Our labs run liquid handling robots that use a fresh 300 µL conductive pipette tip for every transfer, supplied in racks of 96.
We want our own supply of this disposable tip, because it sets the running cost of each robot.

1. Volume and cost: 20 million tips a year, at no more than €0.02 each before packing. Used tips are burnt as lab waste, so keep each under 0.6 g.
2. Filling: holds 300 µL with the liquid at least 10 mm below the robot's mandrel. Draws water at 50 µL/s with at most 20 mbar of suction, lift included.
3. Mandrel: hollow steel cone, 6.0 mm diameter at its end, widening by 0.1 mm on the diameter per mm of height. It presses with 30 N; the robot controls force, not depth. It arrives within 0.15 mm of the rack hole's centre.
4. Hold: airtight, and stays on against a 5 N pull. A parked tip can be picked up again.
5. Release: an ejector sleeve of 6.7 mm bore slides down round the mandrel and pushes with up to 30 N.
6. Touching a well wall: after a 2 N side push at the nose, the nose is within 0.5 mm of the mandrel's axis and the seal is still tight.
7. Level sensing: the robot detects liquid electrically through the mandrel. Resistance from mandrel to nose is 30 kΩ at most.
8. Length: 55 ± 0.3 mm, as stored in the robot.
9. Wells: reaches the floor of a well 6.4 mm in diameter and 11 mm deep, with at least 1 mm clear all round when centred.
10. Rack: hangs in existing 6.7 mm holes at 9 mm pitch, which take the pick-up force. Neighbouring tips stay at least 0.7 mm apart, play included.
11. Use: 4 to 40 °C, water and ethanol solutions, once only. Free of nucleases and pyrogens; no autoclaving.
12. A filtered 250 µL version will follow. The same body must take a porous plug 8 mm long, cut to suit, and stop it sliding towards the liquid.

---

**What the robot fixes**

The robot fixes most of the top end: a steel cone, 30 N of push, a sleeve and a rack hole. The liquid itself is a small load. 300 µL of water weighs 0.003 N, against 30 N every time a tip is picked up. The cases that matter are the seating push, the 2 N side push at the end of a long lever, and the electrical path down the whole length.

At €0.02 I can't afford a second piece or an assembly step. A clear tip with a conducting strip or insert would sense the liquid, but it needs both. So the tip is one moulding, and its whole wall is the electrode. The material is PP ESD, a polypropylene filled with carbon black, with a resistivity under 25 Ω·cm. Polypropylene also stands water and ethanol. Our moulder runs this grade in walls from 0.7 mm, and that figure shapes the rest.

**Getting 300 µL between the well and the mandrel**

The simplest body is one straight cone from nose to collar. With a 0.7 mm wall, a cone from Ø1.2 at the nose to Ø6.4 under the collar fills to about 48.6 mm above the nose at 300 µL. The mandrel ends at about 50.7 mm, so only 2 mm of air is left, and the brief wants 10. A wide barrel carried right down fails the other way: at Ø5.5 it leaves 0.45 mm a side in the well.

I therefore split the body. A cone rises from Ø1.2 to Ø5.5 in 22 mm, then a barrel widens gently to Ø6.4 at 49 mm. An R20 blend joins them outside and R19.3 inside, which keeps the wall even through the bend. At the well's mouth, 11 mm up, the cone is Ø3.35. The bore holds about 92 µL in the cone, and 300 µL stands 36 mm high.

The collar is 6 mm high and Ø7.8 at the rim. Its shoulder, Ø7.7, rests on the rack. The barrel has 0.15 mm of play a side in the Ø6.7 hole, so the shoulder overlaps the rack by 0.5 mm when centred and by 0.35 mm at worst. Centred, the 30 N spreads over 11 mm², which is under 3 MPa.

**A seat that ignores the bore tolerance**

I could let the mandrel press in until it meets a stop. The grip would then depend on the bore size. I expect ±0.05 mm on a moulded bore, while the useful squeeze is only about 0.035 mm on the diameter, so a large bore would hang loose. The robot controls force, so I let the cone wedge instead. The socket has the mandrel's own taper, 1:10, from a theoretical Ø6.4 at the rim. The mandrel runs free for 4 mm, since (6.4 − 6.0)/0.1 = 4, and wedges about 0.35 mm further.

A taper touching over its full length would bear at one end or the other if the two angles differ. I use two bands, each 0.6 mm high with its rounded top edge, at 3 mm pitch. The lower one seals, and the pair holds the tip in line. Below each band the bore runs at only 0.5°, so the steel tapers away from it. A short ramp leads the mandrel's end onto the lower band.

With a friction of 0.2, the load on the bands is 30/(0.2 + 0.05) = 120 N, and the tip breaks away at 120 × (0.2 − 0.05) = 18 N. At a friction of 0.12 that falls to 12 N, and at 0.28 it rises to 21 N. The collar is the spring. I estimate 0.035 mm of stretch on Ø6, or 0.6%, which is about 8 MPa at a modulus of 1,300 MPa. I expect yield near 21 MPa, so a parked tip should spring back. The collar wall is 0.72 to 0.75 mm at the upper band and 0.84 to 0.87 mm at the lower.

The lead-in opens to Ø6.7 at the rim, which catches a Ø6 mandrel 0.35 mm off centre. Robot error and rack play together come to 0.3 mm. The rest of the rim is a flat land, 0.55 mm wide, for the ejector sleeve. A ledge 5.3 mm below the rim stops an overdriven mandrel and nothing else. In normal use the mandrel ends 0.95 mm above it. With the largest bore and the lowest friction, 0.3 mm remains.

**A nose that fills and still draws**

The melt ends at the nose, so that is where a thin wall is hardest to fill. A Ø0.9 end round a Ø0.3 orifice would leave 0.3 mm of wall, less than half of what our moulder runs. Ø1.2 leaves 0.45 mm, which is still under the 0.7 mm, so filling the nose is to be tested before release. If it comes out short, the end must grow towards Ø1.7, which gives the full 0.7 mm. Below the collar, the wall thins only over the last 2.8 mm, and there the passage widens from Ø0.3 to Ø0.35, which gives it about half a degree of draft.

At 50 µL/s, water loses about 5 mbar to friction in the passage and 1 mbar in the cone. Another 2.5 mbar goes into its speed of 0.7 m/s, and the 36 mm column adds 3.5 mbar: about 12 in all. A passage from Ø0.2 to Ø0.25 would lose 23 mbar to friction alone, so I don't go smaller.

For the later filter, two rounded rings stand 0.08 mm into the bore, at 37.8 and 39.2 mm above the nose. They stop the plug, and about 10 mm of barrel is free above them. The lower ring starts 1.4 mm above a full 300 µL charge.

**Moulding and packing**

Injection moulding suits 20 million a year. With 32 cavities and an 8 s cycle, 625,000 shots take about 1,400 hours, so one mould is enough. The outside narrows all the way from rim to nose, so one undivided cavity can form it, with the parting line at the rim and no seam down the tip. One core pin forms the bore. Its Ø0.3 end passes through the orifice into the cavity, which keeps a long, thin pin centred. The socket has no undercut. The rings have one, about 3.5% of their diameter, and their rounded flanks let them strip off the pin. Two opposite gates on the side of the collar, close under the rim, push evenly on the pin and leave the rim flat.

The only bought item is the compound. Nothing is assembled: the tips are moulded in a clean room, trimmed, stripped off, checked by camera for short shots and bent noses, and dropped nose first into racks.

**Check against the brief**

*Volume, cost, mass.* One mould covers the volume. The price is not costed: compound, press time, the mould's share and inspection have to be added up against €0.02 before release. Mass is met at about 0.55 g, from 550 mm³ of plastic at about 1.0 g/cm³; it would take 1.09 g/cm³ to reach 0.6 g.

*Filling.* Met: the liquid stands 14.6 mm below a seated mandrel, and 13.6 mm below one driven to the ledge. Suction is met by calculation, at about 12 mbar, or 16 mbar with water at 4 °C, of the 20 allowed. Viscous liquids must be drawn more slowly.

*Hold and release.* The 5 N pull and the 30 N ejector limit are met by calculation, at 12 to 21 N for friction from 0.12 to 0.28; creep of the collar at 40 °C is to be tested. The mandrel's centring error is covered. Airtightness and repeated pick-up are to be tested. The melt streams from the two gates meet across the bands, so samples need leak tests. With the bore 0.05 mm small, the mandrel stops inside the lower band and may bear on as little as its upper 0.2 mm; those are the samples to test first.

*Side push.* Not met by calculation, and this is the weakest point. 2 N at 51 mm needs a couple of 34 N across bands at 3 mm pitch, and the lower band carries the 2 N as well: 36 N. I estimate 70 N of seating load on it, so it starts to open on one side at about 35 N, which is 1 N short. At a friction of 0.28 the two bands share only 91 N, and the lower one opens at 26.5 N, nearly 10 N short. The bands must go further apart in a taller collar, at some cost in air above the liquid and in the gap between collars; the pitch has to be worked out at that higher friction, with each band's share of the seating load, then the seal and the nose's 0.5 mm tested. The model that follows still has the 3 mm pitch, and it can't be released until that is changed. Bending in the nose peaks near 11 MPa, below yield.

*Sensing.* The wall adds up to about 2 kΩ: 0.6 in the barrel, 0.9 in the cone and the rest in the nose. That leaves 28 kΩ for the contact at the bands, which is to be tested. Oils won't trigger the sensor.

*Length.* Drawn at 55 mm; the ±0.3 mm is to be tested on mouldings. Wedging by force has a price here: ±0.05 mm of bore moves the seated nose ±0.5 mm, so the robot would need that margin above a well floor, which the brief wants reached. This stays open: the labs have to say whether their robots can work with a shift beyond the ±0.3 mm. If not, the bore must be held closer than ±0.05 mm.

*Wells and rack.* Both clearances are met: 1.5 mm in the well, where 1 mm is asked, and 1.2 mm between collars, or 0.9 mm with play, where 0.7 mm is asked. The rack takes the pick-up force on the shoulder.

*Use and filter.* The material suits the temperatures and liquids. Freedom from nucleases and pyrogens is to be tested by batch. The 8 mm plug fits; its hold against the rings is to be tested.

design.py (build123d, millimetres) builds the pieces and their assembly, and ends with product, the parts list, where each made piece names the folder of its shop programs. Its other words: bodies: what moves as one, the first standing still; order: each copy with the way it comes from, and how far; stands: false if it is held, hung or bolted down; part_of: the larger machine; yearly: how many are made in a year; spec: the ratings, loads, sizes and flows of such a product.

FILE: design.py
"""Conductive 300 µL pipette tip for a liquid handling robot: one moulding, nose down."""

from math import radians, tan

from build123d import *


# The robot's mandrel and the hanging tray have their maker's own sizes.
MANDREL_D = 6  # at the end of its cone
TAPER = 0.1  # of cone and socket, on the diameter
TRAY_HOLE_D = 6.7

# Outside: the shoulder hangs in the tray, and collars clear each other at the 9 mm pitch of ANSI/SLAS 4.
LENGTH = 55
COLLAR_D = 7.8
COLLAR_H = 6
COLLAR_DRAFT = 0.5
BARREL_D = 6.4
KNEE_D = 5.5
KNEE_Z = 22
KNEE_R = 20
NOSE_D = 1.2  # 0.9 leaves too thin a wall round the orifice for the conductive compound

# Bore: barrel and cone have one even wall, which thins only in the nose, where the melt ends.
WALL = 0.7  # the least for the conductive compound
NOSE_LENGTH = 2.8  # gives the passage behind the orifice half a degree of draft
ORIFICE_D = 0.3
RING_DEPTHS = (15.8, 17.2)  # two rings, which stop the plug of the filtered version
RING_H = 0.08
RING_R = 0.6

# Socket: two bands of one taper wedge on the mandrel and hold the tip in line; the collar is their spring.
# The lower band seals. The socket widens all the way to the rim, so it leaves the core pin without an undercut.
SOCKET_D = 6.4  # the taper, carried on to the rim; held to ±0.05
SOCKET_DEPTH = COLLAR_H - WALL  # the ledge stops only a mandrel that is overdriven
LEAD_IN_D = 6.7
LEAD_IN_DEPTH = 0.5
BAND_W = 0.6
BAND_PITCH = 3
BAND_EDGE_R = 0.5
RAMP_LENGTH = 0.5  # leads the mandrel's end onto the lower band
PRESS = 0.035  # on the diameter, at the seating force

# Forces in N, at a friction of 0.2. The robot seats by force, so a bore off size shifts the depth, not the grip.
SEATING = 30
BREAKAWAY = 18
WEIGHT = 0.005

SHOULDER_Z = LENGTH - COLLAR_H
SHOULDER_D = COLLAR_D - 2 * COLLAR_H * tan(radians(COLLAR_DRAFT))
LEDGE_Z = LENGTH - SOCKET_DEPTH
BARREL_SLOPE = (BARREL_D - KNEE_D) / 2 / (SHOULDER_Z - KNEE_Z)
CONE_SLOPE = (KNEE_D - NOSE_D) / 2 / KNEE_Z
GUIDE_Z = LENGTH - LEAD_IN_DEPTH
SEAL_Z = GUIDE_Z - BAND_PITCH
FREE_TRAVEL = (SOCKET_D - MANDREL_D) / TAPER
GRIP_TRAVEL = PRESS / TAPER
SEAT_DEPTH = FREE_TRAVEL + GRIP_TRAVEL
MANDREL = f"robot mandrel, steel cone {MANDREL_D}, taper {TAPER}"


def bore_radius(z):
    """The inside radius of barrel or cone at height z."""
    return KNEE_D / 2 - WALL + (z - KNEE_Z) * (BARREL_SLOPE if z > KNEE_Z else CONE_SLOPE)


def band(top, relief_end):
    """Corners of a band on the taper and of the relief under it, which runs parallel to the collar."""
    radius = (SOCKET_D - (LENGTH - top) * TAPER) / 2
    foot_radius, foot = radius - BAND_W * TAPER / 2, top - BAND_W
    relief_radius = foot_radius - (foot - relief_end) * tan(radians(COLLAR_DRAFT))
    return [(relief_radius, relief_end), (foot_radius, foot), (radius, top)]


def make_tip():
    with BuildPart() as tip:
        # Cone, barrel and collar
        with BuildSketch(Plane.XZ) as outside:
            Polygon(
                (0, 0),
                (NOSE_D / 2, 0),
                (KNEE_D / 2, KNEE_Z),
                (BARREL_D / 2, SHOULDER_Z),
                (SHOULDER_D / 2, SHOULDER_Z),
                (COLLAR_D / 2, LENGTH),
                (0, LENGTH),
                align=None,
            )
            fillet(outside.vertices().sort_by_distance((KNEE_D / 2, KNEE_Z))[0], KNEE_R)
        revolve(axis=Axis.Z)

        # Orifice, nose passage, bore, ledge, sealing band, guide band and lead-in
        seal, guide = band(SEAL_Z, LEDGE_Z), band(GUIDE_Z, SEAL_Z + RAMP_LENGTH)
        with BuildSketch(Plane.XZ) as bore:
            Polygon(
                (0, 0),
                (ORIFICE_D / 2, 0),
                (bore_radius(NOSE_LENGTH), NOSE_LENGTH),
                (bore_radius(KNEE_Z), KNEE_Z),
                (bore_radius(LEDGE_Z), LEDGE_Z),
                *seal,
                *guide,
                (LEAD_IN_D / 2, LENGTH),
                (0, LENGTH),
                align=None,
            )
            fillet(bore.vertices().sort_by_distance((KNEE_D / 2, KNEE_Z))[0], KNEE_R - WALL)
            fillet([bore.vertices().sort_by_distance(top)[0] for top in (seal[-1], guide[-1])], BAND_EDGE_R)
            # Filter rings
            for z in (LENGTH - depth for depth in RING_DEPTHS):
                with Locations((bore_radius(z) - RING_H + RING_R, z)):
                    Circle(RING_R, mode=Mode.SUBTRACT)
        revolve(axis=Axis.Z, mode=Mode.SUBTRACT)
    return tip.part


if __name__ == "__main__":
    assembly = Compound(children=[
        Location((0, 0, 0)) * make_tip(),  # Tip-1
    ])

product = {
    "name": "Conductive robotic pipette tip, 300 µL",
    "yearly": 20_000_000,
    # The whole wall is the level-sensing electrode: high-flow PP with carbon black, under 25 ohm cm
    "pieces": {"Tip": {"folder": "tip", "material": "PP ESD", "finish": "black plastic"}},
    "bodies": {"tip": ["Tip-1"]},
    "order": [{"put": ["Tip-1"]}],
    "stands": False,
    "part_of": "liquid handling robot",
    "spec": {
        "size": [COLLAR_D, COLLAR_D, LENGTH],
        "grams": 0.5,
        "wetted": ["Tip-1"],
        "meets": ["water", "ethanol"],
        "range_c": [4, 40],
        # Liquid rises 36 of the 55 at 300 µL; only air passes the rest of the bore
        "flows": [{"of": "water", "in": [0, 0, ORIFICE_D], "out": [0, 0, GUIDE_Z], "bore": ORIFICE_D}],
        # The bands share the seating force all round, and the shoulder passes it to the tray
        "loads": [{"on": "Tip-1", "newtons": SEATING, "way": [0, 0, -1], "at": [0, 0, SEAL_Z]}],
        "acts": [
            {
                "act": "tip on",
                "mate": MANDREL,
                "grip": "Tip-1",
                "at": [0, 0, SEAL_Z],
                "by": ["Tip-1"],
                "curve": [[0, 0], [FREE_TRAVEL, 0], [SEAT_DEPTH, SEATING]],
                "source": "worked",
            },
            {
                "act": "lift",
                "mate": f"hanging tray, hole {TRAY_HOLE_D}",
                "grip": "Tip-1",
                "at": [0, 0, LENGTH - COLLAR_H / 2],  # the mandrel lifts it from inside
                "by": ["weight"],
                "curve": [[0, WEIGHT], [SHOULDER_Z, WEIGHT]],
                "source": "worked",
            },
            {
                "act": "tip eject",
                "mate": MANDREL,
                "grip": "Tip-1",
                "at": [0, 0, LENGTH],  # the ejector sleeve pushes all round the rim
                "by": ["Tip-1"],
                "curve": [[0, 0], [0.05, BREAKAWAY], [GRIP_TRAVEL, 0], [SEAT_DEPTH, 0]],
                "source": "worked",
            },
        ],
    },
}
